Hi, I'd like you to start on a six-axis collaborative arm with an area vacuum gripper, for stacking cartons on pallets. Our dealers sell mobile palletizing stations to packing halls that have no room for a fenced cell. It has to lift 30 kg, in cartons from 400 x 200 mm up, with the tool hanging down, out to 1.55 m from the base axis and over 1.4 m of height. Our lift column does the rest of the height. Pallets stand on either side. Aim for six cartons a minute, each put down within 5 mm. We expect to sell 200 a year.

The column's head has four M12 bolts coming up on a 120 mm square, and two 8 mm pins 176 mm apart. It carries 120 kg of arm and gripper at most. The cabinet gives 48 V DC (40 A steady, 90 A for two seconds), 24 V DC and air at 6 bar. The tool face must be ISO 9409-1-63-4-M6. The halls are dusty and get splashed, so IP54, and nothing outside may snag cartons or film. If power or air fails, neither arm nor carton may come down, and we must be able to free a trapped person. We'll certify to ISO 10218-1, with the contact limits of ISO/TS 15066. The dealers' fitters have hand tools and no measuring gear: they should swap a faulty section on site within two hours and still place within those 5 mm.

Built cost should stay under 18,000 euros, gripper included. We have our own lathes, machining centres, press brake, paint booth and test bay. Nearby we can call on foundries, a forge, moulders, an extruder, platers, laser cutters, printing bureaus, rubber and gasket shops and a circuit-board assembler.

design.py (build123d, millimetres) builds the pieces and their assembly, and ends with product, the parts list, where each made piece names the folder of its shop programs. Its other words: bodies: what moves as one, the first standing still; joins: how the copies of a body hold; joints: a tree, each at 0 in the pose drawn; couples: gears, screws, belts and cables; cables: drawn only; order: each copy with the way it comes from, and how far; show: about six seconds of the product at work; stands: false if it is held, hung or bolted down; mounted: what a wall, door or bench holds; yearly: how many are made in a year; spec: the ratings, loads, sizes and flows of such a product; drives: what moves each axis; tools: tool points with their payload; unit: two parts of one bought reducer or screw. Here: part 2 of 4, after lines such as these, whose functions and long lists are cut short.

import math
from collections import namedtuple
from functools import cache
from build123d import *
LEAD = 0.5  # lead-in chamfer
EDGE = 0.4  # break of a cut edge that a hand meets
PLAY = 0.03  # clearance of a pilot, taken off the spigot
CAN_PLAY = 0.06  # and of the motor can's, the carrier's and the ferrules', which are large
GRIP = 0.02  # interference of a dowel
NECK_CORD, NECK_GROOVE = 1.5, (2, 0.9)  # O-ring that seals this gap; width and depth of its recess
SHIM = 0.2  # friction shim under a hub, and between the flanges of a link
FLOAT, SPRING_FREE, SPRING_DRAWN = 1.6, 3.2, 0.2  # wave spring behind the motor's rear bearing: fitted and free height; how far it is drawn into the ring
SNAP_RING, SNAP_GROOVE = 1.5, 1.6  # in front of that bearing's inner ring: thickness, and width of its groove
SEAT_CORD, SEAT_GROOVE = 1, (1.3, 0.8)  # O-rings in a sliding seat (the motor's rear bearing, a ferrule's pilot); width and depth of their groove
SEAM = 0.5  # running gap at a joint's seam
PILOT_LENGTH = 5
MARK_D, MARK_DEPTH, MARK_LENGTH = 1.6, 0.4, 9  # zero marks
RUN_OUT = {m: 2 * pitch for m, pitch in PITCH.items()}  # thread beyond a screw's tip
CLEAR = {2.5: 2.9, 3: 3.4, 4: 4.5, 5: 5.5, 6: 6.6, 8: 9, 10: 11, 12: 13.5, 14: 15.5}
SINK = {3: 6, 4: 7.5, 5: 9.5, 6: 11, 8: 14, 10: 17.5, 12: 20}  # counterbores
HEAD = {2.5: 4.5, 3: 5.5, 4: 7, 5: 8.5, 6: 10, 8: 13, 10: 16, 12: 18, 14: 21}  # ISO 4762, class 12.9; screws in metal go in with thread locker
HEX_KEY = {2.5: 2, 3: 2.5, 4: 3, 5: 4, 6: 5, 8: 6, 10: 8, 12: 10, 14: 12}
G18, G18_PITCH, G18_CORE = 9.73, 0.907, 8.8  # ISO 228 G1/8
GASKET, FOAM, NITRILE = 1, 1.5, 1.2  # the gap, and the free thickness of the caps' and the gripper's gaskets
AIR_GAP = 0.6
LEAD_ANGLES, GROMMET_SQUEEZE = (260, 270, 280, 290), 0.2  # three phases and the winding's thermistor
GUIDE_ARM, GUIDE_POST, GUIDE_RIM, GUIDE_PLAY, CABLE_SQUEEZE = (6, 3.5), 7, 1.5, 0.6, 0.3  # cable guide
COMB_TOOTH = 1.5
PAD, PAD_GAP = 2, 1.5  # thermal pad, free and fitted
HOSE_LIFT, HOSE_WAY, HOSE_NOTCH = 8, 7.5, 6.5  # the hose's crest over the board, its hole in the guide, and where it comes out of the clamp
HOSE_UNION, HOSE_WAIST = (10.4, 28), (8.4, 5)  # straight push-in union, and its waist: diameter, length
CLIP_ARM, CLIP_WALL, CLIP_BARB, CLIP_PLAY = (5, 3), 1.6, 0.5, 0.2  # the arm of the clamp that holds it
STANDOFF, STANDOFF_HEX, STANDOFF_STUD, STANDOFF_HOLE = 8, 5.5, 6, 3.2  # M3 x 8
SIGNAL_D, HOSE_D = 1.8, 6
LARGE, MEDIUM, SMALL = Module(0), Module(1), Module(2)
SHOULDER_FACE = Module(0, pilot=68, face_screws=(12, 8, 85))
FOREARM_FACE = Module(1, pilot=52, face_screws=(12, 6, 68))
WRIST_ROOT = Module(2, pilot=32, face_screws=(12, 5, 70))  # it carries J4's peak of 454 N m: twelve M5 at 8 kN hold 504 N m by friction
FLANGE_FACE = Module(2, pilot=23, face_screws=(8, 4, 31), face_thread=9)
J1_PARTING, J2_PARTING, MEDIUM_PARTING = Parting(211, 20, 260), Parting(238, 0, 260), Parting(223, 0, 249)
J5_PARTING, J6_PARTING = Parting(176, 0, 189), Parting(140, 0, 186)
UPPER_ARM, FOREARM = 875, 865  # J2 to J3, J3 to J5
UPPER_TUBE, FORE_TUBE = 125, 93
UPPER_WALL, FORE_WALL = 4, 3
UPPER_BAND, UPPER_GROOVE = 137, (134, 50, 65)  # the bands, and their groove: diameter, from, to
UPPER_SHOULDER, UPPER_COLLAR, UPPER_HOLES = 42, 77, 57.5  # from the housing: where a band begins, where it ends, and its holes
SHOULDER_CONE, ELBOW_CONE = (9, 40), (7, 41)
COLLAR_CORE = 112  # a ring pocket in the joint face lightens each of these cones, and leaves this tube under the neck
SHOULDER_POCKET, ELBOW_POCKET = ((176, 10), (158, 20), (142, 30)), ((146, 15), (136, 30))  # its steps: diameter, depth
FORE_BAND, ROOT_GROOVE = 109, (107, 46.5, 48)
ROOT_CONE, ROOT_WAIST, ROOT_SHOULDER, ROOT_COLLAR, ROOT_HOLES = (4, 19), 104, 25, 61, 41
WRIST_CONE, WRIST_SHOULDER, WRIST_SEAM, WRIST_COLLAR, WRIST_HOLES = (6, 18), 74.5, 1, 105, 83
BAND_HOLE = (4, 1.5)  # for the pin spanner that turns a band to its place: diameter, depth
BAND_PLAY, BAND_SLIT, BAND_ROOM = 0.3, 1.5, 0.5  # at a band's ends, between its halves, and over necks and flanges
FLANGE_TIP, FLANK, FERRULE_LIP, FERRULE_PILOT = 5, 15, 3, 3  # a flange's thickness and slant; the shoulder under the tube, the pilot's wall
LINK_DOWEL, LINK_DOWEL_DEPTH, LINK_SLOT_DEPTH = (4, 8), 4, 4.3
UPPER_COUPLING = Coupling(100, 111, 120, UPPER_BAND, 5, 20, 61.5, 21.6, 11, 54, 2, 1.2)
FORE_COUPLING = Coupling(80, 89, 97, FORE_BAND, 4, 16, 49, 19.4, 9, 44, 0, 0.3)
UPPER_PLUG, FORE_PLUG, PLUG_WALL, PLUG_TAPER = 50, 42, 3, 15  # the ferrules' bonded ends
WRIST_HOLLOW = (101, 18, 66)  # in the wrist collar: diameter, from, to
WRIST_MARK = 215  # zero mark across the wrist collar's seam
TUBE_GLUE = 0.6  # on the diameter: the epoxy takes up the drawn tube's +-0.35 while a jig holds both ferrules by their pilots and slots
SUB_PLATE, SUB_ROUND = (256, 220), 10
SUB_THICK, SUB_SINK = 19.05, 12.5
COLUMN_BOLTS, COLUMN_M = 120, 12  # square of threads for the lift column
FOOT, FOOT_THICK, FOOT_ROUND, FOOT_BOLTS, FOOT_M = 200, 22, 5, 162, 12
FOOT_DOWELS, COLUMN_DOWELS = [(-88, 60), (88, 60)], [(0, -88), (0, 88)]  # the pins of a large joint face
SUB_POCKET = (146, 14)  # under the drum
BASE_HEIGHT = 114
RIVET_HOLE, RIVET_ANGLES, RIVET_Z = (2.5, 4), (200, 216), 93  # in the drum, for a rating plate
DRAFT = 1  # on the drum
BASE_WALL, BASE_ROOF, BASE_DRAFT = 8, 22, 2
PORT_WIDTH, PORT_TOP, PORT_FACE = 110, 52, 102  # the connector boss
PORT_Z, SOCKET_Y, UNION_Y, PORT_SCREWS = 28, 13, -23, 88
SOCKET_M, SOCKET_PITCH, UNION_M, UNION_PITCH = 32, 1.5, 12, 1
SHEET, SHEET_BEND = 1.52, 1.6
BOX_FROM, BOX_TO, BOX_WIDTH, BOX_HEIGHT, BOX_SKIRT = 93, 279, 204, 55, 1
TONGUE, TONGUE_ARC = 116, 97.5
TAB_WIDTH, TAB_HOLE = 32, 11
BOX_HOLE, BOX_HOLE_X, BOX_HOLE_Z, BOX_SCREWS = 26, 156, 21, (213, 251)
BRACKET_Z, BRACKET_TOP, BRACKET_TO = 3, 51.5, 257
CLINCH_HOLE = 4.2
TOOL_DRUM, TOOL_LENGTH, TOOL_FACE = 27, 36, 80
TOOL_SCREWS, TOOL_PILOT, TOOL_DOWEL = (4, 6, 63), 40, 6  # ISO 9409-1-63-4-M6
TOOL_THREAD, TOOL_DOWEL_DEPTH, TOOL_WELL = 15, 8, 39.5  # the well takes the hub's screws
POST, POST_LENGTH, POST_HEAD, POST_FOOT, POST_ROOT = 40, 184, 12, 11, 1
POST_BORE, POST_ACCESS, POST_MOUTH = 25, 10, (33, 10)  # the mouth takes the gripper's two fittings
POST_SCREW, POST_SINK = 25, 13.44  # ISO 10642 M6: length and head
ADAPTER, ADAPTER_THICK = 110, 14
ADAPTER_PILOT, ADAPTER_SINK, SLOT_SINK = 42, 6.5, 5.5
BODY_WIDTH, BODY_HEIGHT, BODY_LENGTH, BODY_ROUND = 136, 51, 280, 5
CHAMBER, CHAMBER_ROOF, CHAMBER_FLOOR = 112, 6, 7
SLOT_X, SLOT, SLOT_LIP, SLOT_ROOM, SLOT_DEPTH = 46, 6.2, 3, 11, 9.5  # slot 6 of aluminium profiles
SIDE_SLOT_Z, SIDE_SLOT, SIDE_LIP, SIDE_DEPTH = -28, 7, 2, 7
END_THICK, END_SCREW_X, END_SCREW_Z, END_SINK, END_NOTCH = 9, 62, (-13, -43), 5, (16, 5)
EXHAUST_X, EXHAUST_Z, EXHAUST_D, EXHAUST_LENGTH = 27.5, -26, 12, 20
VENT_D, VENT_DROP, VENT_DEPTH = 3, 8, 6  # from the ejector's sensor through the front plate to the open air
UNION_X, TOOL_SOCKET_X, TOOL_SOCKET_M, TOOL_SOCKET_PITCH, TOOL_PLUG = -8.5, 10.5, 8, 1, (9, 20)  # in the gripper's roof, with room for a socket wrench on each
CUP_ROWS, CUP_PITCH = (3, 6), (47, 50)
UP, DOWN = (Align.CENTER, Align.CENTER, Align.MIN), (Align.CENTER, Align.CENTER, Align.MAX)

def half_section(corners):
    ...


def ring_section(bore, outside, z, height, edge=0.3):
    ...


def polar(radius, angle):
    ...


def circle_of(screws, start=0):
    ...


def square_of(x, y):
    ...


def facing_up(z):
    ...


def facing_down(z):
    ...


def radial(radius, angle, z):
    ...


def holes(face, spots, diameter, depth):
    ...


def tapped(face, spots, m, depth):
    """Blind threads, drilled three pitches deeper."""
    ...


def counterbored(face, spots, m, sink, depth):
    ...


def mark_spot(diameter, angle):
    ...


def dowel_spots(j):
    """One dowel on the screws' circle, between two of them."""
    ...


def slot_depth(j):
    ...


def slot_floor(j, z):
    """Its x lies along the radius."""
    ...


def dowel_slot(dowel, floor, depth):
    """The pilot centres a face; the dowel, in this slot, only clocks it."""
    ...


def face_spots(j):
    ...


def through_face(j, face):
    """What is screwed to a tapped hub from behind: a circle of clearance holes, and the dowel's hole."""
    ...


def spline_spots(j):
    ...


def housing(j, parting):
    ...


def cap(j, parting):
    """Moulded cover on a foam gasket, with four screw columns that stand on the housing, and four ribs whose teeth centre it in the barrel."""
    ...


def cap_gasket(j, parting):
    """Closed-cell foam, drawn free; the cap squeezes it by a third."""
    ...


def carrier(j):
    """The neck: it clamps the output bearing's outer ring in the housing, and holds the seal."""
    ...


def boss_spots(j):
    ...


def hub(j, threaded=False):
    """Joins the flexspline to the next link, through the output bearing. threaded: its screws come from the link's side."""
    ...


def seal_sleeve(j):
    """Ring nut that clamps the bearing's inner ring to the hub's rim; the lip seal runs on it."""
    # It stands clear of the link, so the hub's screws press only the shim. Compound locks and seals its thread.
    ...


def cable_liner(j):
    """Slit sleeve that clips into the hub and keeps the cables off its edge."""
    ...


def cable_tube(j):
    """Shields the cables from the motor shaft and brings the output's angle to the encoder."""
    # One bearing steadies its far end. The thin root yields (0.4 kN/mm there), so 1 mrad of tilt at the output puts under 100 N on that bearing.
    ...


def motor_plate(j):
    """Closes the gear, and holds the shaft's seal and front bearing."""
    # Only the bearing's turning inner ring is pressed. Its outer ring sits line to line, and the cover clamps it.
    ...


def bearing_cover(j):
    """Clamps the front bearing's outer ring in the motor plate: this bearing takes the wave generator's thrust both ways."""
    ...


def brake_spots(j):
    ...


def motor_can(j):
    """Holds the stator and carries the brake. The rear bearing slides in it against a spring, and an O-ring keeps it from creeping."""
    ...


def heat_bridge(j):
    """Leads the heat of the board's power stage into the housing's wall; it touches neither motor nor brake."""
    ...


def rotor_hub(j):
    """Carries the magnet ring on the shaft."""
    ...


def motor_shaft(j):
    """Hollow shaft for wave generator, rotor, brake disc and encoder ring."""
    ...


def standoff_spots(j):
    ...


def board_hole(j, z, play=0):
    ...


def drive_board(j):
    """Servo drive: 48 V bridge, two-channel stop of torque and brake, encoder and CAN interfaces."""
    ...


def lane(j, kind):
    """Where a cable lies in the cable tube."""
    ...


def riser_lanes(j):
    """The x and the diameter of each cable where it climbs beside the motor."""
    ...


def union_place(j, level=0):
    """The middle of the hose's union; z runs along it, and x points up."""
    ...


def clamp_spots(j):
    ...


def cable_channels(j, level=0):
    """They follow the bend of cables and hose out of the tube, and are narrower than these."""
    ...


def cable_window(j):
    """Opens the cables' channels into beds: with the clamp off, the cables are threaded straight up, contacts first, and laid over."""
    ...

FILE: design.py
def cable_guide(j):
    """Spider that carries the drive board and lines its hole; it beds the twisted cables and the hose, and grips the risers in a comb."""
    (width, thick), lanes, screw = GUIDE_ARM, riser_lanes(j).values(), j.clamp_screws
    left, right = min(x - d / 2 for x, d in lanes) - COMB_TOOTH, max(x + d / 2 for x, d in lanes) + COMB_TOOTH
    with BuildPart() as guide:
        with BuildSketch(facing_up(j.guide_z)):
            for x, y in standoff_spots(j):
                SlotCenterPoint((x / 2, y / 2), (x, y), width)
            with Locations((left, 0)):
                Rectangle(right - left, j.riser + 1, align=(Align.MIN, Align.MIN))
            for x, diameter in lanes:
                SlotCenterPoint((x, j.riser), (x, j.riser - j.power_d), diameter - CABLE_SQUEEZE, mode=Mode.SUBTRACT)
        extrude(amount=thick)
        with Locations(*[(x, y, j.guide_z) for x, y in standoff_spots(j)]):
            Cylinder(GUIDE_POST / 2, STANDOFF, align=UP)
        extrude(board_hole(j, j.guide_z, GUIDE_PLAY), amount=j.clamp_z - j.guide_z)
        cable_channels(j)
        cable_window(j)
        holes(facing_up(j.clamp_z), [lane(j, "air")], HOSE_WAY, j.clamp_z - j.guide_z)
        if j.guide_mouth:
            holes(facing_down(j.guide_z), [(0, 0)], *j.guide_mouth)
        holes(facing_up(j.clamp_z), clamp_spots(j), round(0.8 * screw[0], 1), screw[1] - j.clamp[1] + 1.5)
        holes(facing_up(j.board_z), standoff_spots(j), CLEAR[3], STANDOFF)
    return guide.part


def cable_clamp(j):
    """Squeezes cables and hose onto the guide, so that their twist ends here and not in plug or union. Its arm holds the union by the waist, with both release collars free."""
    (edge, height), (width, thick), (waist, length) = j.clamp, CLIP_ARM, HOSE_WAIST
    clip = union_place(j, j.clamp_z)
    foot, inside = clip.origin.Z - waist / 2 - CLIP_WALL, waist + CLIP_PLAY
    with BuildPart() as clamp:
        extrude(board_hole(j, 0, GUIDE_PLAY), amount=height)
        split(bisect_by=Plane.YZ.offset(-edge), keep=Keep.TOP)
        with BuildSketch(facing_up(foot)):
            SlotCenterPoint((clip.origin.X / 2, clip.origin.Y / 2), (clip.origin.X, clip.origin.Y), width)
        extrude(amount=thick)
        with Locations(clip):
            Cylinder(HOSE_UNION[0] / 2 + CLIP_PLAY, HOSE_UNION[1], mode=Mode.SUBTRACT)
            Cylinder(inside / 2 + CLIP_WALL, length - 2 * CLIP_PLAY)
            Cylinder(inside / 2, length, mode=Mode.SUBTRACT)
            Box(waist, waist - 2 * CLIP_BARB, length, align=(Align.MIN, Align.CENTER, Align.CENTER), mode=Mode.SUBTRACT)
        cable_channels(j, j.clamp_z)
        with Locations(Plane(Vector(lane(j, "air")) + Vector(polar(HOSE_NOTCH, j.hose_ways[0]))).rotated((0, 0, j.hose_ways[0]))):
            Box(edge, HOSE_WAY, height, align=(Align.MIN, Align.CENTER, Align.MIN), mode=Mode.SUBTRACT)
        holes(facing_up(height), clamp_spots(j), j.clamp_screws[0] + 0.4, height)
    return clamp.part


# ================================================================ the joints' made pieces
@cache
def make_j1_housing():
    return housing(LARGE, J1_PARTING)


@cache
def make_j1_cap():
    return cap(LARGE, J1_PARTING)


@cache
def make_j1_gasket():
    return cap_gasket(LARGE, J1_PARTING)


@cache
def make_j2_housing():
    return housing(SHOULDER_FACE, J2_PARTING)


@cache
def make_j2_cap():
    return cap(LARGE, J2_PARTING)


@cache
def make_j2_gasket():
    return cap_gasket(LARGE, J2_PARTING)


@cache
def make_medium_housing():
    return housing(MEDIUM, MEDIUM_PARTING)


@cache
def make_medium_cap():
    return cap(MEDIUM, MEDIUM_PARTING)


@cache
def make_medium_gasket():
    return cap_gasket(MEDIUM, MEDIUM_PARTING)


@cache
def make_j5_housing():
    return housing(WRIST_ROOT, J5_PARTING)


@cache
def make_j5_cap():
    return cap(SMALL, J5_PARTING)


@cache
def make_small_gasket():
    return cap_gasket(SMALL, J5_PARTING)


@cache
def make_j6_housing():
    return housing(SMALL, J6_PARTING)


@cache
def make_j6_cap():
    return cap(SMALL, J6_PARTING)


@cache
def make_large_carrier():
    return carrier(LARGE)


@cache
def make_large_hub():
    return hub(LARGE)


@cache
def make_j1_hub():
    return hub(LARGE, threaded=True)


@cache
def make_j4_hub():
    return hub(FOREARM_FACE, threaded=True)


@cache
def make_j6_hub():
    return hub(FLANGE_FACE, threaded=True)


@cache
def make_arm_bearing_cover():
    return bearing_cover(LARGE)


@cache
def make_wrist_bearing_cover():
    return bearing_cover(SMALL)


@cache
def make_large_seal_sleeve():
    return seal_sleeve(LARGE)


@cache
def make_large_cable_tube():
    return cable_tube(LARGE)


@cache
def make_large_motor_plate():
    return motor_plate(LARGE)


@cache
def make_large_motor_can():
    return motor_can(LARGE)


@cache
def make_large_motor_shaft():
    return motor_shaft(LARGE)


@cache
def make_medium_carrier():
    return carrier(MEDIUM)


@cache
def make_medium_hub():
    return hub(MEDIUM)


@cache
def make_medium_seal_sleeve():
    return seal_sleeve(MEDIUM)


@cache
def make_medium_cable_tube():
    return cable_tube(MEDIUM)


@cache
def make_medium_motor_plate():
    return motor_plate(MEDIUM)


@cache
def make_medium_motor_can():
    return motor_can(MEDIUM)


@cache
def make_medium_motor_shaft():
    return motor_shaft(MEDIUM)


@cache
def make_small_carrier():
    return carrier(SMALL)


@cache
def make_small_hub():
    return hub(SMALL)


@cache
def make_small_seal_sleeve():
    return seal_sleeve(SMALL)


@cache
def make_small_cable_tube():
    return cable_tube(SMALL)


@cache
def make_small_motor_plate():
    return motor_plate(SMALL)


@cache
def make_small_motor_can():
    return motor_can(SMALL)


@cache
def make_small_motor_shaft():
    return motor_shaft(SMALL)


@cache
def make_large_rotor_hub():
    return rotor_hub(LARGE)


@cache
def make_medium_rotor_hub():
    return rotor_hub(MEDIUM)


@cache
def make_large_heat_bridge():
    return heat_bridge(LARGE)


@cache
def make_medium_heat_bridge():
    return heat_bridge(MEDIUM)


@cache
def make_small_heat_bridge():
    return heat_bridge(SMALL)


@cache
def make_arm_cable_liner():
    return cable_liner(LARGE)


@cache
def make_wrist_cable_liner():
    return cable_liner(SMALL)


@cache
def make_large_cable_guide():
    return cable_guide(LARGE)


@cache
def make_medium_cable_guide():
    return cable_guide(MEDIUM)


@cache
def make_small_cable_guide():
    return cable_guide(SMALL)


@cache
def make_arm_cable_clamp():
    return cable_clamp(MEDIUM)


@cache
def make_wrist_cable_clamp():
    return cable_clamp(SMALL)


@cache
def make_arm_drive_board():
    return drive_board(LARGE)


@cache
def make_wrist_drive_board():
    return drive_board(SMALL)


# ================================================================ links
# A link is a tube with a ferrule bonded into each end. Ferrule and collar meet flange to flange on a friction shim; a sliding pilot centres them and a dowel clocks them.
# A band in two halves wedges the flanges together. With its four screws out the link lifts off, and it goes back within 0.05 degree.
# The bands' flanks carry a bonded MoS2 film, cured in air, and the clamping forces count on it.
Band = namedtuple("Band", "coupling low high groove holes_z holes")  # its ends; its groove; the height of its holes, and their angles from the slit
UPPER_CLAMP = Band(UPPER_COUPLING, UPPER_SHOULDER + BAND_PLAY, UPPER_COLLAR - BAND_PLAY, UPPER_GROOVE, UPPER_HOLES, (22.5, 67.5, 112.5, 157.5))
ROOT_CLAMP = Band(FORE_COUPLING, ROOT_SHOULDER + BAND_PLAY, ROOT_COLLAR - BAND_PLAY, ROOT_GROOVE, ROOT_HOLES, (45, 90, 135))
WRIST_CLAMP = Band(FORE_COUPLING, WRIST_SHOULDER + WRIST_SEAM, WRIST_COLLAR - BAND_PLAY, None, WRIST_HOLES, (45, 90, 135))
FRONT, REAR = -1, 1  # the tapped half of a band, and the half whose corners are cut away for the screws' heads


def seam_z(band):
    return (band.low + band.high) / 2


def flank_z(band, diameter, side):
    """Where the collar's flank (side -1) or the ferrule's (side 1) has this diameter."""
    return seam_z(band) + side * (SHIM / 2 + FLANGE_TIP + (band.coupling.flange - diameter) / 2 * math.tan(math.radians(FLANK)))


def flange_section(band, side):
    """From the neck up the flank, and over the rim to the face."""
    c = band.coupling
    root = (c.neck, flank_z(band, c.neck, side))
    return [root if c.root else (*root, LEAD), (c.flange, flank_z(band, c.flange, side), 0.3), (c.flange, seam_z(band) + side * SHIM / 2, 0.3)]


def neck_corners(body, band):
    """Where the neck meets its flange and its shoulder: the link's bending passes through both."""
    circles = body.edges().filter_by(GeomType.CIRCLE).filter_by_position(Axis.Z, band.low - 1, band.high + 1)
    return [edge for edge in circles if math.isclose(2 * edge.radius, band.coupling.neck)]


def collar_face(band):
    return facing_up(seam_z(band) - SHIM / 2)


def link_dowel_spots(band):
    return [(band.coupling.dowel, 0)]


def link_slot_floor(band):
    return Plane((*link_dowel_spots(band)[0], seam_z(band) + SHIM / 2 + LINK_SLOT_DEPTH), x_dir=(1, 0, 0), z_dir=(0, 0, -1))


def collar_end(band, shoulder):
    """From the shoulder beside the band, over the flange, into the bore."""
    return [(band.coupling.neck, shoulder), *flange_section(band, -1), (band.coupling.bore, seam_z(band) - SHIM / 2, LEAD)]


def collar_floor_section(j, bore):
    way = j.pilot - 8
    return [(bore, j.collar_floor), (way, j.collar_floor, 1), (way, -PILOT_LENGTH, 1), (j.pilot - PLAY, -PILOT_LENGTH, LEAD), (j.pilot - PLAY, 0)]


def collar_holes(j, band):
    holes(facing_up(j.collar_floor), face_spots(j), CLEAR[j.face_screws[1]], j.collar_floor)
    dowel_slot(j.dowel, slot_floor(j, 0), slot_depth(j))
    holes(collar_face(band), link_dowel_spots(band), LINK_DOWEL[0] - GRIP, LINK_DOWEL_DEPTH)


def upper_collar_section(j, cone):
    return [(j.neck, 0, LEAD), (j.neck, cone[0]), (UPPER_BAND, cone[1]), (UPPER_BAND, UPPER_SHOULDER, EDGE), *collar_end(UPPER_CLAMP, UPPER_SHOULDER),
            *collar_floor_section(j, UPPER_COUPLING.bore)]


def upper_collar(j, cone, pocket, shimmed=False):
    """shimmed: inside its pocket the joint face is set back for a friction shim."""
    with BuildPart() as collar:
        revolve(half_section(upper_collar_section(j, cone)), Axis.Z)
        fillet(neck_corners(collar, UPPER_CLAMP), UPPER_COUPLING.root)
        if shimmed:
            with BuildSketch():
                Circle(COLLAR_CORE / 2)
                Circle((j.pilot - PLAY) / 2, mode=Mode.SUBTRACT)
            extrude(amount=SHIM, mode=Mode.SUBTRACT)
        for diameter, depth in pocket:
            with BuildSketch():
                Circle(diameter / 2)
                Circle(COLLAR_CORE / 2, mode=Mode.SUBTRACT)
            extrude(amount=depth, mode=Mode.SUBTRACT)
        collar_holes(j, UPPER_CLAMP)
    return collar.part


@cache
def make_shoulder_collar():
    return upper_collar(SHOULDER_FACE, SHOULDER_CONE, SHOULDER_POCKET)


@cache
def make_elbow_collar():
    return upper_collar(MEDIUM, ELBOW_CONE, ELBOW_POCKET, shimmed=True)


def root_collar_section():
    j = FOREARM_FACE
    return [(j.pilot, 0, LEAD), (j.neck, 0, LEAD), (j.neck, ROOT_CONE[0]), (ROOT_WAIST, ROOT_CONE[1]), (ROOT_WAIST, ROOT_SHOULDER), *collar_end(ROOT_CLAMP, ROOT_SHOULDER),
            (FORE_COUPLING.bore, j.collar_floor), (j.pilot, j.collar_floor, 1)]


@cache
def make_root_collar():
    with BuildPart() as collar:
        revolve(half_section(root_collar_section()), Axis.Z)
        through_face(FOREARM_FACE, facing_down(0))
        holes(collar_face(ROOT_CLAMP), link_dowel_spots(ROOT_CLAMP), LINK_DOWEL[0] - GRIP, LINK_DOWEL_DEPTH)
    return collar.part


WRIST_MARK_FACE = radial(FORE_BAND / 2, WRIST_MARK, WRIST_SHOULDER + WRIST_SEAM / 2)


def wrist_mark():
    with BuildSketch(WRIST_MARK_FACE, mode=Mode.PRIVATE) as mark:
        SlotCenterToCenter(2 * MARK_LENGTH, MARK_D)
    extrude(mark.sketch, amount=-MARK_DEPTH, mode=Mode.SUBTRACT)


def wrist_collar_section():
    bore, (hollow, low, high) = FORE_COUPLING.bore, WRIST_HOLLOW
    return [(SMALL.neck, 0, LEAD), (SMALL.neck, WRIST_CONE[0]), (FORE_BAND, WRIST_CONE[1]), (FORE_BAND, WRIST_SHOULDER, 0.3), *collar_end(WRIST_CLAMP, WRIST_SHOULDER),
            (bore, high), (hollow, high), (hollow, low), (bore, low), *collar_floor_section(WRIST_ROOT, bore)]


@cache
def make_wrist_collar():
    with BuildPart() as collar:
        revolve(half_section(wrist_collar_section()), Axis.Z)
        collar_holes(WRIST_ROOT, WRIST_CLAMP)
        wrist_mark()
    return collar.part


def pilot_groove(band):
    """For the O-ring that keeps splashes out of the link: diameter, from, to."""
    middle = seam_z(band) - PILOT_LENGTH / 2 + SHIM
    return band.coupling.bore - 2 * SEAT_GROOVE[1], middle - SEAT_GROOVE[0] / 2, middle + SEAT_GROOVE[0] / 2


def ferrule_section(band, tube, wall, plug):
    """From the pilot over flange, neck and shoulder to the end that is bonded into the tube, and back down the bore."""
    c, face, shoulder = band.coupling, seam_z(band) + SHIM / 2, band.high + BAND_PLAY
    pilot, way, outside, top = c.bore - CAN_PLAY, c.bore - 2 * FERRULE_PILOT, tube - 2 * wall - TUBE_GLUE, shoulder + FERRULE_LIP
    inside, (groove, low, high) = math.floor(outside) - 2 * PLUG_WALL, pilot_groove(band)
    taper = [(inside, top + PLUG_TAPER), (c.bore, top + FERRULE_LIP)] * (inside > c.bore)
    return [(way, face - PILOT_LENGTH, LEAD), (pilot, face - PILOT_LENGTH, 1), (pilot, low), (groove, low), (groove, high), (pilot, high), (pilot, face),
            *flange_section(band, 1)[::-1], (c.neck, shoulder), (tube, shoulder), (tube, top),
            (outside, top), (outside, top + plug, 1), (inside, top + plug, LEAD), *taper, (c.bore, face + 2 * FERRULE_PILOT), (way, face + FERRULE_PILOT)]


UPPER_FERRULE = (UPPER_CLAMP, UPPER_TUBE, UPPER_WALL, UPPER_PLUG)
ROOT_FERRULE, WRIST_FERRULE = [(band, FORE_TUBE, FORE_WALL, FORE_PLUG) for band in (ROOT_CLAMP, WRIST_CLAMP)]


def ferrule(band, *tube):
    with BuildPart() as body:
        revolve(half_section(ferrule_section(band, *tube)), Axis.Z)
        if band.coupling.root:
            fillet(neck_corners(body, band), band.coupling.root)
        dowel_slot(LINK_DOWEL, link_slot_floor(band), LINK_SLOT_DEPTH)
    return body.part


@cache
def make_upper_ferrule():
    return ferrule(*UPPER_FERRULE)


@cache
def make_root_ferrule():
    return ferrule(*ROOT_FERRULE)


@cache
def make_wrist_ferrule():
    return ferrule(*WRIST_FERRULE)


def band_bores(band):
    """Over the necks, and at the bottom of the vee: the band bears on the flanks alone."""
    return band.coupling.neck + 2 * BAND_ROOM, band.coupling.flange + 2 * BAND_ROOM


def band_section(band):
    outside, relief, (bore, vee), groove = band.coupling.band, band.coupling.relief, band_bores(band), []
    if band.groove:
        diameter, start, end = band.groove
        groove = [(outside, start), (diameter, start), (diameter, end), (outside, end)]
    return [(bore, band.low, relief), (outside, band.low, 0.3), *groove, (outside, band.high, 1), (bore, band.high, relief),
            (bore, flank_z(band, bore, 1), relief), (vee, flank_z(band, vee, 1)), (vee, flank_z(band, vee, -1)), (bore, flank_z(band, bore, -1), relief)]


def band_face(band, y, side):
    """Parallel to the slit, about the seam; it looks to this side."""
    return Plane((0, y, seam_z(band)), x_dir=(1, 0, 0), z_dir=(0, side, 0))


def band_spots(band):
    return square_of(2 * band.coupling.offset, band.coupling.spacing)


def band_thread(band):
    c = band.coupling
    return round(c.screw - c.seat - BAND_SLIT / 2 + RUN_OUT[c.m], 1)


def band_hole_faces(band, side):
    grooved = band.groove and band.groove[1] < band.holes_z < band.groove[2]
    return [radial((band.groove[0] if grooved else band.coupling.band) / 2, side * angle, band.holes_z) for angle in band.holes]


def half_band(band, side):
    c, slit = band.coupling, band_face(band, side * BAND_SLIT / 2, -side)
    with BuildPart() as half:
        revolve(half_section(band_section(band)), Axis.Z)
        split(bisect_by=slit, keep=Keep.BOTTOM)
        if side == FRONT:
            tapped(slit, band_spots(band), c.m, band_thread(band))
        else:
            seat, room = band_face(band, c.seat, REAR), SINK[c.m]
            with BuildSketch(seat):
                with Locations(*square_of(2 * c.offset + 2 * room, c.spacing + 2 * room)):
                    RectangleRounded(3 * room, 3 * room, room / 2)
            extrude(amount=c.band / 2, mode=Mode.SUBTRACT)
            holes(seat, band_spots(band), CLEAR[c.m], c.seat)
        for face in band_hole_faces(band, side):
            holes(face, [(0, 0)], *BAND_HOLE)
        if (band, side) == (WRIST_CLAMP, FRONT):
            wrist_mark()
    return half.part


@cache
def make_upper_front_band():
    return half_band(UPPER_CLAMP, FRONT)


@cache
def make_upper_rear_band():
    return half_band(UPPER_CLAMP, REAR)


@cache
def make_root_front_band():
    return half_band(ROOT_CLAMP, FRONT)


@cache
def make_root_rear_band():
    return half_band(ROOT_CLAMP, REAR)


@cache
def make_wrist_front_band():
    return half_band(WRIST_CLAMP, FRONT)


@cache
def make_wrist_rear_band():
    return half_band(WRIST_CLAMP, REAR)


UPPER_LENGTH = UPPER_ARM - LARGE.branch - MEDIUM.branch - 2 * (UPPER_COLLAR + FERRULE_LIP)
FORE_LENGTH = FOREARM - MEDIUM.rise - SMALL.branch - ROOT_COLLAR - WRIST_COLLAR - 2 * FERRULE_LIP


def link_tube(diameter, wall, length):
    with BuildPart() as tube:
        with BuildSketch():
            Circle(diameter / 2)
            Circle(diameter / 2 - wall, mode=Mode.SUBTRACT)
        extrude(amount=length)
    return tube.part


@cache
def make_upper_tube():
    return link_tube(UPPER_TUBE, UPPER_WALL, UPPER_LENGTH)


@cache
def make_forearm_tube():
    return link_tube(FORE_TUBE, FORE_WALL, FORE_LENGTH)


# ================================================================ base
PORT = Plane((PORT_FACE, 0, PORT_Z), x_dir=(0, 1, 0), z_dir=(1, 0, 0))
PORT_SPOTS = [(-PORT_SCREWS / 2, 0), (PORT_SCREWS / 2, 0)]
PORT_THREAD, PORT_DEPTH = 10.5, 28
FOOT_SLOT = Plane((*FOOT_DOWELS[1], slot_depth(LARGE)), x_dir=(1, 0, 0), z_dir=(0, 0, -1))  # one dowel stands in a hole, the other in a slot


def sub_plate_outline():
    with BuildSketch(mode=Mode.PRIVATE) as blank:
        RectangleRounded(*SUB_PLATE, SUB_ROUND)
    return blank.sketch


@cache
def make_sub_plate():
    with BuildPart() as plate:
        extrude(sub_plate_outline(), amount=SUB_THICK)
        chamfer(plate.faces().filter_by(Axis.Z).edges(), EDGE)
        counterbored(facing_down(0), square_of(FOOT_BOLTS, FOOT_BOLTS), FOOT_M, SUB_SINK, SUB_THICK)
        holes(facing_up(SUB_THICK), square_of(COLUMN_BOLTS, COLUMN_BOLTS), COLUMN_M, SUB_THICK)
        holes(facing_up(SUB_THICK), [(0, 0)], *SUB_POCKET)
        holes(facing_up(SUB_THICK), FOOT_DOWELS, LARGE.dowel[0] - GRIP, LARGE.dowel_depth)
        holes(facing_down(0), COLUMN_DOWELS, LARGE.dowel[0] + PLAY, LARGE.dowel_depth)
    return plate.part


def drum_radius(z):
    return LARGE.neck / 2 + (BASE_HEIGHT - z) * math.tan(math.radians(DRAFT))

RIVET_FACES = [radial(drum_radius(RIVET_Z - RIVET_HOLE[0]), angle, RIVET_Z) for angle in RIVET_ANGLES]


def base_room():
    """The hollow under the drum's roof."""
    height, radius = BASE_HEIGHT - BASE_ROOF, drum_radius(0) - BASE_WALL
    with BuildPart(mode=Mode.PRIVATE) as room:
        Cone(radius, radius - height * math.tan(math.radians(BASE_DRAFT)), height, align=UP)
        fillet(room.faces().sort_by(Axis.Z)[-1].edges(), 8)
    return room.part


def base_body():
    with BuildPart(mode=Mode.PRIVATE) as body:
        with BuildSketch():
            RectangleRounded(FOOT, FOOT, FOOT_ROUND)
        extrude(amount=FOOT_THICK, taper=DRAFT)
        Cone(drum_radius(0), drum_radius(BASE_HEIGHT), BASE_HEIGHT, align=UP)
        with BuildSketch():
            Rectangle(PORT_FACE + 1, PORT_WIDTH + 2, align=(Align.MIN, Align.CENTER))
        extrude(amount=PORT_TOP, taper=DRAFT)
    return body.part


@cache
def make_base():
    with BuildPart() as base:
        add(base_body())
        split(bisect_by=PORT, keep=Keep.BOTTOM)
        levels = base.edges().group_by(Axis.Z)
        chamfer(levels[0] + levels[-1], EDGE)
        add(base_room(), mode=Mode.SUBTRACT)
        holes(facing_up(BASE_HEIGHT), [(0, 0)], LARGE.pilot, BASE_ROOF + 1)
        with Locations(facing_up(BASE_HEIGHT)):
            Cone(LARGE.pilot / 2, LARGE.pilot / 2 + LEAD, LEAD, align=DOWN, mode=Mode.SUBTRACT)
        through_face(LARGE, facing_up(BASE_HEIGHT))
        holes(facing_up(BASE_HEIGHT - LARGE.collar_floor), face_spots(LARGE), SINK[LARGE.face_screws[1]], BASE_ROOF - LARGE.collar_floor)
        holes(facing_up(BASE_HEIGHT), [mark_spot(LARGE.neck, 270)], MARK_D, MARK_LENGTH)
        holes(facing_up(FOOT_THICK), square_of(FOOT_BOLTS, FOOT_BOLTS), FOOT_M, FOOT_THICK)
        holes(facing_up(slot_depth(LARGE)), FOOT_DOWELS[:1], LARGE.dowel[0] + PLAY, slot_depth(LARGE))
        dowel_slot(LARGE.dowel, FOOT_SLOT, slot_depth(LARGE))
        holes(PORT, [(SOCKET_Y, 0)], SOCKET_M, PORT_DEPTH)
        holes(PORT, [(UNION_Y, 0)], UNION_M, PORT_DEPTH)
        tapped(PORT, PORT_SPOTS, 5, PORT_THREAD)
        for face in RIVET_FACES:
            holes(face, [(0, 0)], *RIVET_HOLE)
    return base.part


def bent_strip(points, plane):
    """A sheet's section: it lies to the left of the points, which follow its outside."""
    corners = [Vector(p) for p in points]
    lefts = [Vector(-(b - a).Y, (b - a).X).normalized() * SHEET for a, b in zip(corners, corners[1:])]
    inner = [corners[0] + lefts[0], *(c + a + b for c, a, b in zip(corners[1:], lefts, lefts[1:])), corners[-1] + lefts[-1]]
    with BuildSketch(plane, mode=Mode.PRIVATE) as strip:
        with BuildLine():
            Polyline(*corners, *inner[::-1], close=True)
        make_face()
        for k in range(1, len(corners) - 1):
            turns_left = lefts[k - 1].cross(lefts[k]).Z > 0
            for point, radius in ((corners[k], SHEET_BEND + SHEET * turns_left), (inner[k], SHEET_BEND + SHEET * (not turns_left))):
                fillet(strip.vertices().sort_by_distance(point)[0], radius)
    return strip.sketch


BRACKET_HALF = BOX_WIDTH / 2 - SHEET
BRACKET_HOLES = ((SOCKET_Y, SOCKET_M + 5), (UNION_Y, 18))


@cache
def make_box_bracket():
    """U of sheet on the connector boss; the box is screwed to its legs."""
    with BuildPart() as bracket:
        extrude(bent_strip([(BRACKET_TO, BRACKET_HALF), (PORT_FACE, BRACKET_HALF), (PORT_FACE, -BRACKET_HALF), (BRACKET_TO, -BRACKET_HALF)], facing_up(BRACKET_Z)),
                amount=BRACKET_TOP - BRACKET_Z, dir=(0, 0, 1))
        for y, diameter in BRACKET_HOLES:
            holes(PORT.offset(SHEET), [(y, 0)], diameter, SHEET)
        holes(PORT.offset(SHEET), PORT_SPOTS, CLEAR[5], SHEET)
        side = Plane.XZ.offset(BRACKET_HALF)
        holes(side, [(x, BOX_HOLE_Z) for x in BOX_SCREWS], CLINCH_HOLE, 2 * BRACKET_HALF)
        holes(side, [(BOX_HOLE_X, BOX_HOLE_Z)], BOX_HOLE + 1, SHEET)
    return bracket.part


SETBACK, CORNER_GAP = SHEET + SHEET_BEND, 0.2
TAB_AT, TAB_TOP = FOOT_BOLTS / 2, FOOT_THICK + SHEET
BOX_INNER = BOX_WIDTH / 2 - SHEET - CORNER_GAP


def box_lid():
    """The flat top between the bends, with its tongue round the drum."""
    with BuildSketch(mode=Mode.PRIVATE) as lid:
        with Locations((BOX_FROM + SETBACK, 0)):
            Rectangle(BOX_TO - BOX_FROM - 2 * SETBACK, BOX_WIDTH - 2 * SETBACK, align=(Align.MIN, Align.CENTER))
            Rectangle(BOX_FROM + SETBACK - TAB_AT, TONGUE, align=(Align.MAX, Align.CENTER))
        Circle(TONGUE_ARC, mode=Mode.SUBTRACT)
    return lid.sketch


@cache
def make_box():
    """Sheet cover over the connectors, open below: two walls, an end, and two short walls with tabs on the foot."""
    half, low_corner = BOX_WIDTH / 2, (Align.MIN, Align.CENTER, Align.MIN)
    flat_from, flat_to, wall_top = BOX_FROM + SETBACK, BOX_TO - SETBACK, BOX_HEIGHT - SETBACK
    with BuildPart() as box:
        extrude(box_lid().moved(Pos(0, 0, BOX_HEIGHT - SHEET)), amount=SHEET)
        extrude(bent_strip([(BOX_TO, BOX_SKIRT), (BOX_TO, BOX_HEIGHT), (flat_to - 1, BOX_HEIGHT)], Plane.XZ), amount=half - SETBACK, both=True)
        with Locations((BOX_TO - SHEET, 0, BOX_SKIRT)):
            Box(SHEET, 2 * BOX_INNER, wall_top - BOX_SKIRT, align=low_corner)
        with BuildPart() as side:
            extrude(bent_strip([(half, BOX_SKIRT), (half, BOX_HEIGHT), (half - SETBACK - 1, BOX_HEIGHT)], Plane.YZ.offset(flat_from)), amount=flat_to - flat_from, dir=(1, 0, 0))
            with Locations((BOX_FROM, half - SHEET / 2, BOX_SKIRT)):
                Box(BOX_TO - BOX_FROM, SHEET, wall_top - BOX_SKIRT, align=low_corner)
            extrude(bent_strip([(flat_from + 1, BOX_HEIGHT), (BOX_FROM, BOX_HEIGHT), (BOX_FROM, TAB_TOP), (TAB_AT, TAB_TOP)], Plane.XZ.offset(-TAB_AT)), amount=TAB_WIDTH / 2, both=True)
            with Locations((BOX_FROM, TAB_AT, FOOT_THICK + SETBACK)):
                Box(SHEET, BOX_INNER - TAB_AT, wall_top - FOOT_THICK - SETBACK, align=None)
            with Locations((TAB_AT, TAB_AT, FOOT_THICK)):
                Cylinder(TAB_WIDTH / 2, SHEET, arc_size=180, rotation=(0, 0, 90), align=(Align.CENTER, Align.MIN, Align.MIN))
            holes(facing_up(TAB_TOP), [(TAB_AT, TAB_AT)], TAB_HOLE, SHEET)
        mirror(side.part, about=Plane.XZ)
        holes(Plane.XZ.offset(half), [(x, BOX_HOLE_Z) for x in BOX_SCREWS], CLEAR[3], BOX_WIDTH)
        holes(Plane.XZ.offset(half), [(BOX_HOLE_X, BOX_HOLE_Z)], BOX_HOLE, SHEET)
    return box.part


# ================================================================ tool
TOOL_SPOTS, TOOL_DOWEL_SPOT = circle_of(TOOL_SCREWS, 45), (TOOL_SCREWS[2] / 2, 0)
POST_SPOTS = circle_of(TOOL_SCREWS)
SLOT_SPOTS = square_of(2 * SLOT_X, 2 * SLOT_X)
END_SPOTS = [(side * END_SCREW_X, z) for side in (1, -1) for z in END_SCREW_Z]
CUP_SPOTS = [((i - (CUP_ROWS[0] - 1) / 2) * CUP_PITCH[0], (k - (CUP_ROWS[1] - 1) / 2) * CUP_PITCH[1]) for i in range(CUP_ROWS[0]) for k in range(CUP_ROWS[1])]
TOOL_MARK = mark_spot(SMALL.neck, 270)


def tool_flange_section():
    j, low, recess = FLANGE_FACE, -TOOL_LENGTH, PILOT_LENGTH + 1
    return [(TOOL_PILOT, low, LEAD), (TOOL_FACE, low, LEAD), (TOOL_FACE, -TOOL_DRUM), (j.neck, -TOOL_DRUM, 1.5), (j.neck, 0, LEAD), (j.pilot, 0, LEAD),
            (j.pilot, -j.collar_floor, LEAD), (TOOL_WELL, -j.collar_floor), (TOOL_WELL, low + recess), (TOOL_PILOT, low + recess)]


@cache
def make_tool_flange():
    with BuildPart() as flange:
        revolve(half_section(tool_flange_section()), Axis.Z)
        through_face(FLANGE_FACE, facing_up(0))
        holes(facing_up(0), [TOOL_MARK], MARK_D, MARK_LENGTH)
        tapped(facing_down(-TOOL_LENGTH), TOOL_SPOTS, TOOL_SCREWS[1], TOOL_THREAD)
        holes(facing_down(-TOOL_LENGTH), [TOOL_DOWEL_SPOT], TOOL_DOWEL - GRIP, TOOL_DOWEL_DEPTH)
    return flange.part


def post_section():
    low, top, foot = -POST_LENGTH, TOOL_PILOT - PLAY, ADAPTER_PILOT - PLAY
    mouth, mouth_top = POST_MOUTH[0], low + POST_MOUTH[1]
    return [(POST_BORE, mouth_top + (mouth - POST_BORE) / 2), (mouth, mouth_top), (mouth, low - 4, LEAD), (foot, low - 4, LEAD), (foot, low),
            (TOOL_FACE, low, LEAD), (TOOL_FACE, low + POST_FOOT, LEAD), (POST, low + POST_FOOT, POST_ROOT),
            (POST, -POST_HEAD, POST_ROOT), (TOOL_FACE, -POST_HEAD, LEAD), (TOOL_FACE, 0, LEAD), (top, 0), (top, PILOT_LENGTH, LEAD), (POST_BORE, PILOT_LENGTH, 1)]


@cache
def make_post():
    """Hollow, for the air hose; the driver reaches the upper screws through the lower flange."""
    with BuildPart() as post:
        revolve(half_section(post_section()), Axis.Z)
        with Locations(facing_down(-POST_HEAD)):
            with Locations(*TOOL_SPOTS):
                CounterSinkHole(CLEAR[TOOL_SCREWS[1]] / 2, POST_SINK / 2, POST_HEAD, counter_sink_angle=90)
        holes(facing_up(0), [TOOL_DOWEL_SPOT], TOOL_DOWEL + PLAY, POST_HEAD)
        holes(facing_down(-POST_LENGTH), POST_SPOTS, TOOL_SCREWS[1], POST_FOOT)
        holes(facing_down(-POST_LENGTH), TOOL_SPOTS, POST_ACCESS, POST_FOOT)
    return post.part


@cache
def make_adapter_plate():
    with BuildPart() as plate:
        with BuildSketch():
            RectangleRounded(ADAPTER, ADAPTER, 2)
        extrude(amount=ADAPTER_THICK)
        holes(facing_up(ADAPTER_THICK), [(0, 0)], ADAPTER_PILOT, ADAPTER_THICK)
        with Locations(facing_up(ADAPTER_THICK)):
            Cone(ADAPTER_PILOT / 2, ADAPTER_PILOT / 2 + LEAD, LEAD, align=DOWN, mode=Mode.SUBTRACT)
        counterbored(facing_up(ADAPTER_THICK), SLOT_SPOTS, 5, SLOT_SINK, ADAPTER_THICK)
        counterbored(facing_down(0), POST_SPOTS, TOOL_SCREWS[1], ADAPTER_SINK, ADAPTER_THICK)
    return plate.part


def chamber_points():
    x, step, low = CHAMBER / 2, SLOT_X - SLOT_ROOM / 2 - 3, CHAMBER_FLOOR - BODY_HEIGHT
    right = [(x, low), (x, -SLOT_DEPTH - 3), (step, -SLOT_DEPTH - 3), (step, -CHAMBER_ROOF)]
    return right + [(-x, z) for x, z in right[::-1]]


def gripper_outline():
    """The gripper's section, its top on y = 0."""
    with BuildSketch(mode=Mode.PRIVATE) as section:
        Rectangle(BODY_WIDTH, BODY_HEIGHT, align=(Align.CENTER, Align.MAX))
        fillet(section.vertices().group_by(Axis.Y)[-1], BODY_ROUND)
        fillet(section.vertices().group_by(Axis.Y)[0], 1)
    return section.sketch


def chamber_outline():
    with BuildSketch(mode=Mode.PRIVATE) as chamber:
        with BuildLine():
            Polyline(*chamber_points(), close=True)
        make_face()
        fillet(chamber.vertices(), 2)
    return chamber.sketch


def gripper_profile():
    with BuildSketch(mode=Mode.PRIVATE) as profile:
        add(gripper_outline())
        add(chamber_outline(), mode=Mode.SUBTRACT)
        for side in (1, -1):
            with Locations((side * SLOT_X, -(SLOT_LIP + SLOT_DEPTH) / 2)):
                Rectangle(SLOT, 2 * SLOT_DEPTH, align=(Align.CENTER, Align.MIN), mode=Mode.SUBTRACT)
                RectangleRounded(SLOT_ROOM, SLOT_DEPTH - SLOT_LIP, 0.5, mode=Mode.SUBTRACT)
            with Locations((side * BODY_WIDTH / 2, SIDE_SLOT_Z)):
                Rectangle(2 * SIDE_DEPTH - 1, SIDE_SLOT, mode=Mode.SUBTRACT)
            with Locations((side * (BODY_WIDTH - SIDE_LIP - SIDE_DEPTH) / 2, SIDE_SLOT_Z)):
                RectangleRounded(SIDE_DEPTH - SIDE_LIP, SLOT_ROOM, 0.5, mode=Mode.SUBTRACT)
    return profile.sketch


END_THREAD = 13


@cache
def make_gripper_body():
    """An extrusion along z, whose hollow is the vacuum chamber."""
    with BuildPart() as body:
        extrude(gripper_profile(), amount=BODY_LENGTH / 2, both=True)
        tapped(facing_up(BODY_LENGTH / 2), END_SPOTS, 4, END_THREAD)
        tapped(facing_down(-BODY_LENGTH / 2), [(x, -y) for x, y in END_SPOTS], 4, END_THREAD)
        holes(Plane.XZ.offset(BODY_HEIGHT), CUP_SPOTS, G18, CHAMBER_FLOOR + 1)
        holes(Plane.ZX, [(0, UNION_X)], UNION_M, CHAMBER_ROOF + 1)
        holes(Plane.ZX, [(0, TOOL_SOCKET_X)], TOOL_SOCKET_M, CHAMBER_ROOF + 1)
    return body.part


EXHAUST_SPOTS = [(-EXHAUST_X, EXHAUST_Z), (EXHAUST_X, EXHAUST_Z)]
END_SLOT, EXHAUST_HOLE = 8, 10
VENT_SPOT = (0, EXHAUST_Z - VENT_DROP)
VENT_MOUTH = Plane((0, -BODY_HEIGHT, END_THICK / 2), x_dir=(1, 0, 0), z_dir=(0, -1, 0))  # in the plate's lower edge, where no dirt falls in
VENT_LENGTH = BODY_HEIGHT + VENT_SPOT[1]


def end_plate(ports):
    with BuildPart() as plate:
        extrude(gripper_outline(), amount=END_THICK)
        with BuildSketch(facing_up(END_THICK)):
            with Locations((-SLOT_X, 0), (SLOT_X, 0)):
                RectangleRounded(END_NOTCH[0], 2 * END_NOTCH[1], 3.5)
        extrude(amount=-END_THICK, mode=Mode.SUBTRACT)
        with BuildSketch(facing_up(END_THICK)):
            with Locations(*[(x + math.copysign(END_SLOT / 2, x), y) for x, y in END_SPOTS]):
                SlotCenterToCenter(END_SLOT, END_SLOT)
        extrude(amount=-END_SINK, mode=Mode.SUBTRACT)
        holes(facing_up(END_THICK), END_SPOTS, CLEAR[4], END_THICK)
        if ports:
            holes(facing_up(END_THICK), EXHAUST_SPOTS, EXHAUST_HOLE, END_THICK)
            holes(facing_up(VENT_DEPTH), [VENT_SPOT], VENT_D, VENT_DEPTH)
            holes(VENT_MOUTH, [(0, 0)], VENT_D - 1, VENT_LENGTH)
    return plate.part


@cache
def make_front_end_plate():
    return end_plate(ports=True)


@cache
def make_rear_end_plate():
    return end_plate(ports=False)


@cache
def make_end_gasket():
    """A whole sheet, so that it also seals the ejector's exhaust ports and vent; drawn free."""
    with BuildPart() as gasket:
        with BuildSketch():
            add(gripper_outline())
            with Locations((-SLOT_X, 0), (SLOT_X, 0)):
                RectangleRounded(END_NOTCH[0], 2 * END_NOTCH[1], 3.5, mode=Mode.SUBTRACT)
        extrude(amount=NITRILE)
        holes(facing_up(NITRILE), END_SPOTS, CLEAR[4], NITRILE)
        holes(facing_up(NITRILE), EXHAUST_SPOTS, EXHAUST_HOLE, NITRILE)
        holes(facing_up(NITRILE), [VENT_SPOT], VENT_D, NITRILE)
    return gasket.part


# ================================================================ bought parts, to their outer and mounting sizes
def hexagon(af, z):
    with BuildSketch(facing_up(z), mode=Mode.PRIVATE) as section:
        RegularPolygon(af / 2, 6, major_radius=False)
    return section.sketch


@cache
def make_screw(m, length):
    with BuildPart() as screw:
        revolve(half_section([(0, -length), (m, -length, 0.1 * m), (m, 0), (HEAD[m], 0), (HEAD[m], m, 0.1 * m), (0, m)]), Axis.Z)
        extrude(hexagon(HEX_KEY[m], m), amount=-0.55 * m, mode=Mode.SUBTRACT)
    return screw.part


@cache
def make_cap_screw(j):
    """Socket screw with a groove for an O-ring under its head."""
    with BuildPart() as screw:
        add(make_screw(j.cap_m, j.cap_screw))
        revolve(half_section([(j.cap_m, 0), (j.cap_m + 2.3 * j.cap_cord, 0), (j.cap_m + 2.3 * j.cap_cord, 0.8 * j.cap_cord), (j.cap_m, 0.8 * j.cap_cord)]), Axis.Z, mode=Mode.SUBTRACT)
    return screw.part


@cache
def make_cap_screw_ring(j):
    with BuildPart() as ring:
        with Locations((0, 0, 0.3 * j.cap_cord)):
            Torus((j.cap_m + j.cap_cord) / 2, j.cap_cord / 2)
    return ring.part


@cache
def make_box_screw():
    with BuildPart() as screw:
        revolve(half_section([(0, -8), (3, -8, 0.3), (3, 0), (5.7, 0), (5.7, 0.3), (4.8, 1.1), (2.6, 1.65), (0, 1.65)]), Axis.Z)
        extrude(hexagon(2, 1.65), amount=-1.1, mode=Mode.SUBTRACT)
    return screw.part


@cache
def make_post_screw():
    m = TOOL_SCREWS[1]
    with BuildPart() as screw:
        revolve(half_section([(0, -POST_SCREW), (m, -POST_SCREW, 0.6), (m, (m - POST_SINK) / 2), (POST_SINK, 0), (0, 0)]), Axis.Z)
        extrude(hexagon(4, 0), amount=-2.6, mode=Mode.SUBTRACT)
    return screw.part


@cache
def make_clamp_screw(j):
    d, length = j.clamp_screws
    with BuildPart() as screw:
        revolve(half_section([(0, -length), (d, -length, 0.3), (d, 0), (1.8 * d, 0), (1.8 * d, 0.7 * d, LEAD), (0, 0.7 * d)]), Axis.Z)
        extrude(hexagon(0.7 * d, 0.7 * d), amount=-0.4 * d, mode=Mode.SUBTRACT)
    return screw.part


def hub_shim_size(j):
    return j.pilot + 1, j.sleeve_thread - 2, SHIM


def link_shim_size(coupling):
    return coupling.bore + 1, coupling.flange - 1, SHIM


def friction_shim(size, spots, hole):
    with BuildPart() as shim:
        with BuildSketch():
            Circle(size[1] / 2)
            Circle(size[0] / 2, mode=Mode.SUBTRACT)
        extrude(amount=SHIM)
        holes(facing_up(SHIM), spots, hole, SHIM)
    return shim.part


@cache
def make_friction_shim(j):
    return friction_shim(hub_shim_size(j), face_spots(j) + dowel_spots(j), CLEAR[j.face_screws[1]])


@cache
def make_link_shim(coupling):
    return friction_shim(link_shim_size(coupling), [(coupling.dowel, 0)], CLEAR[LINK_DOWEL[0]])


@cache
def make_pilot_ring(coupling):
    with BuildPart() as ring:
        Torus(coupling.bore / 2 - SEAT_GROOVE[1] + SEAT_CORD / 2, SEAT_CORD / 2)
    return ring.part


@cache
def make_neck_ring(j):
    with BuildPart() as ring:
        Torus((j.roller[1] + NECK_CORD) / 2, NECK_CORD / 2)
    return ring.part


@cache
def make_clinch_nut():
    with BuildPart() as nut:
        revolve(half_section([(3, -0.9), (CLINCH_HOLE, -0.9), (CLINCH_HOLE, 0), (6.3, 0), (6.3, 1.5), (3, 1.5)]), Axis.Z)
    return nut.part


@cache
def make_dowel(diameter, length):
    with BuildPart() as pin:
        revolve(half_section([(0, 0), (diameter, 0, LEAD), (diameter, length, LEAD), (0, length)]), Axis.Z)
    return pin.part


@cache
def make_inner_ring(bore, outside, width):
    with BuildPart() as ring:
        revolve(ring_section(bore, (bore + outside) / 2 - 0.4, 0, width), Axis.Z)
    return ring.part


@cache
def make_outer_ring(bore, outside, width):
    with BuildPart() as ring:
        revolve(ring_section((bore + outside) / 2, outside, 0, width), Axis.Z)
    return ring.part


def ball_track(bore, outside, width, play=0):
    with Locations((0, 0, width / 2)):
        Torus((bore + outside) / 4, width / 4 + play, mode=Mode.SUBTRACT if play else Mode.ADD)


@cache
def make_ball_inner_ring(j):
    with BuildPart() as ring:
        add(make_inner_ring(*j.ball))
        ball_track(*j.ball)
    return ring.part


@cache
def make_ball_outer_ring(j):
    with BuildPart() as ring:
        add(make_outer_ring(*j.ball))
        ball_track(*j.ball, PLAY)
    return ring.part


@cache
def make_lip_seal(shaft, outside, width):
    """The open side, with its spring, faces the grease at +z."""
    with BuildPart() as seal:
        revolve(half_section([(shaft + 3, 0), (outside, 0, 0.5), (outside, width, 0.5), (outside - 3, width), (outside - 3, 2), (shaft + 5, 2),
                              (shaft + 5, width - 0.5), (shaft + 3, width - 0.5), (shaft, 0.75 * width), (shaft, 0.7 * width), (shaft + 3, 2)]), Axis.Z)
    return seal.part


@cache
def make_tube_seal(shaft, outside, width):
    """Slim seal without a spring; its lip faces the grease at -z."""
    with BuildPart() as seal:
        revolve(half_section([(shaft, 0.5), (shaft + 1.2, 0.5), (shaft + 3, width - 1), (outside - 2, width - 1), (outside - 2, 0), (outside, 0), (outside, width, 0.3),
                              (shaft + 2, width), (shaft, 1)]), Axis.Z)
    return seal.part


O_CORD, O_GROOVE = 1, (1.4, 0.8)


def o_ring_bore(j):
    return j.spline[0] - 2 * O_CORD - 2


@cache
def make_o_ring(j):
    with BuildPart() as ring:
        Torus((o_ring_bore(j) + O_CORD) / 2, O_CORD / 2)
    return ring.part


@cache
def make_circular_spline(j):
    with BuildPart() as spline:
        revolve(half_section([(j.pitch_circle + 1, j.spline_z), (j.spline[0], j.spline_z, 0.2), (j.spline[0], j.spline_top, 0.2), (j.spline_recess, j.spline_top, 0.3),
                              (j.spline_recess, j.plate_z - 0.2), (j.pitch_circle + 1, j.plate_z - 0.2)]), Axis.Z)
        middle = o_ring_bore(j) + O_CORD
        for z in (j.spline_z, j.spline_top - O_GROOVE[1]):
            revolve(half_section([(middle - O_GROOVE[0], z), (middle + O_GROOVE[0], z), (middle + O_GROOVE[0], z + O_GROOVE[1]), (middle - O_GROOVE[0], z + O_GROOVE[1])]),
                    Axis.Z, mode=Mode.SUBTRACT)
        holes(facing_up(j.spline_top), spline_spots(j), CLEAR[j.spline_screws[1]], j.spline[1])
    return spline.part


@cache
def make_flexspline(j):
    outside, bore, thick = j.boss
    diaphragm, teeth = j.hub_top + 3, j.pitch_circle + 0.6
    with BuildPart() as cup:
        revolve(half_section([(bore, j.hub_top, 0.3), (outside, j.hub_top), (outside, diaphragm), (j.pitch_circle - 0.4, diaphragm, 1), (j.pitch_circle - 0.4, j.spline_z),
                              (teeth, j.spline_z), (teeth, j.wave_top), (j.pitch_circle - 2.4, j.wave_top), (j.pitch_circle - 2.4, diaphragm + 1, 0.6),
                              (outside, diaphragm + 1), (outside, j.hub_top + thick), (bore, j.hub_top + thick)]), Axis.Z)
        holes(facing_up(j.hub_top + thick), boss_spots(j), CLEAR[j.boss_screws[1]], thick)
    return cup.part


def keyway(j, z, length):
    with Locations((j.nose / 2 - j.key[2] + j.key[0] + 0.2, 0, z)):
        Box(j.key[0], j.key[0], length, align=(Align.MAX, Align.CENTER, Align.MIN), mode=Mode.SUBTRACT)


@cache
def make_wave_generator(j):
    """The cam with its thin ball bearing."""
    rim, race = j.pitch_circle - 2.8, round(0.78 * j.pitch_circle)
    with BuildPart() as cam:
        revolve(half_section([(j.nose, j.wave_z, 0.3), (j.nose + 14, j.wave_z), (j.nose + 14, j.wave_z + 4), (race, j.wave_z + 4), (race, j.wave_z + 1), (rim, j.wave_z + 1, 0.5),
                              (rim, j.wave_top, 0.5), (j.nose, j.wave_top, 0.3)]), Axis.Z)
        keyway(j, j.wave_z, j.wave_length)
    return cam.part


@cache
def make_key(j):
    with BuildPart() as key:
        with BuildSketch():
            SlotOverall(j.key[1], j.key[0])
        extrude(amount=j.key[0])
    return key.part


@cache
def make_circlip(j):
    with BuildPart() as clip:
        with BuildSketch():
            Circle(j.circlip[0] / 2 + j.nose / 12 + 1)
            Circle(j.circlip[0] / 2, mode=Mode.SUBTRACT)
            Rectangle(j.nose / 8, j.nose, align=(Align.CENTER, Align.MAX), mode=Mode.SUBTRACT)
        extrude(amount=j.circlip[2])
    return clip.part


@cache
def make_snap_ring(j):
    groove, outside = j.snap_ring
    with BuildPart() as ring:
        with BuildSketch():
            Circle(outside / 2)
            Circle(groove / 2, mode=Mode.SUBTRACT)
            Rectangle(groove / 10, groove, align=(Align.CENTER, Align.MAX), mode=Mode.SUBTRACT)
        extrude(amount=SNAP_RING)
    return ring.part


@cache
def make_wave_spring(j):
    """As fitted; z = 0 is the bearing's ring."""
    bore, outside, thick, waves = j.spring
    swing, steps = (FLOAT + SPRING_DRAWN - thick) / 2, 8 * waves
    with BuildPart() as spring:
        for first in (0, steps // 2):
            for k in range(first, first + steps // 2 + 1):
                angle, z = 360 * k / steps, (FLOAT - SPRING_DRAWN) / 2 + swing * math.cos(math.tau * waves * k / steps)
                with BuildSketch(Plane((*polar((bore + outside) / 4, angle), z), x_dir=(0, 0, 1), z_dir=(*polar(1, angle + 90), 0))):
                    Rectangle(thick, (outside - bore) / 2)
            loft()
    return spring.part


@cache
def make_creep_ring(j):
    with BuildPart() as ring:
        Torus(j.ball[1] / 2 + SEAT_GROOVE[1] - SEAT_CORD / 2, SEAT_CORD / 2)
    return ring.part


@cache
def make_stator(j):
    outside, bore, stack = j.stator
    with BuildPart() as stator:
        revolve(ring_section(bore, outside, j.stack_z, stack), Axis.Z)
        revolve(ring_section(bore + 2.6, outside - 5, j.stack_z - j.winding, stack + 2 * j.winding, 1.5), Axis.Z)
        for z in (j.stack_z - j.winding, j.stack_top + j.winding):
            with Locations((0, 0, z)):
                with PolarLocations((outside + bore) / 4, 18):
                    Box((outside - bore) / 2, 1, j.winding, mode=Mode.SUBTRACT)
    return stator.part


@cache
def make_rotor(j):
    outside = j.stator[1] - 2 * AIR_GAP
    with BuildPart() as rotor:
        revolve(ring_section(j.rotor_bore, outside, j.stack_z, j.stator[2]), Axis.Z)
        with Locations((0, 0, (j.stack_z + j.stack_top) / 2)):
            with PolarLocations(outside / 2, 20):
                Box(5, 0.6, j.stator[2], mode=Mode.SUBTRACT)
    return rotor.part


@cache
def make_lead_grommet(j):
    bore, hole, flange, length = j.grommet
    with BuildPart() as sleeve:
        revolve(half_section([(bore, -length), (hole + GROMMET_SQUEEZE, -length, LEAD), (hole + GROMMET_SQUEEZE, 0), (flange, 0), (flange, 1), (bore, 1)]), Axis.Z)
    return sleeve.part


@cache
def make_thermal_pad(j):
    with BuildPart() as pad:
        Box(*j.bridge, PAD, align=(Align.CENTER, Align.MAX, Align.MIN))
    return pad.part


@cache
def make_hose_union():
    """A release collar at each end, and a waist between them."""
    (d, length), (waist, middle) = HOSE_UNION, HOSE_WAIST
    end = length / 2
    half = [(waist, middle / 2), (d, middle / 2 + 0.5), (d, end - 2.5), (waist - 1, end - 2.5), (waist - 1, end - 1), (d - 1, end - 1), (d - 1, end), (HOSE_D, end), (HOSE_D, 1), (HOSE_D - 2, 1)]
    with BuildPart() as union:
        revolve(half_section(half + [(diameter, -z) for diameter, z in half[::-1]]), Axis.Z)
    return union.part


@cache
def make_brake_body(j):
    """Flange, sleeves, armature and coil; z = 0 is the face on the motor can."""
    outside, length = j.brake
    with BuildPart() as body:
        revolve(ring_section(j.nose + 12, outside, 0, 3), Axis.Z)
        revolve(half_section([(j.nose + 12, 7.4), (outside, 7.4), (outside, 10), (outside - 1, 10), (outside - 1, 10.4), (outside, 10.4), (outside, length, LEAD), (j.nose + 12, length)]), Axis.Z)
        with Locations(*[(x, y, 3) for x, y in brake_spots(j)]):
            Cylinder(j.brake_screws[1], 4.4, align=UP)
        holes(facing_up(length), brake_spots(j), CLEAR[j.brake_screws[1]], length)
        holes(facing_up(length), standoff_spots(j), 3, STANDOFF_STUD + 1)
    return body.part


@cache
def make_brake_disc(j):
    rim = j.brake_screws[2] - 2 * j.brake_screws[1] - 2
    with BuildPart() as disc:
        revolve(half_section([(j.nose, 1, 0.3), (j.nose + 10, 1), (j.nose + 10, 3.2), (rim, 3.2), (rim, 7.2), (j.nose + 10, 7.2), (j.nose + 10, j.brake[1] - 2), (j.nose, j.brake[1] - 2, 0.3)]), Axis.Z)
        keyway(j, 0, j.brake[1])
    return disc.part


@cache
def make_motor_ring(j):
    bore, recess, outside = j.ring
    with BuildPart() as ring:
        revolve(half_section([(bore, 0, 0.3), (recess, 0), (recess, 1), (outside, 1), (outside, STANDOFF - 1), (recess, STANDOFF - 1), (recess, 4), (bore, 4)]), Axis.Z)
    return ring.part


@cache
def make_output_ring(j):
    with BuildPart() as ring:
        revolve(ring_section(j.tube[2], j.ring[1] - 2, 0, j.tube_top - j.shaft_top - SEAM, 0.2), Axis.Z)
    return ring.part
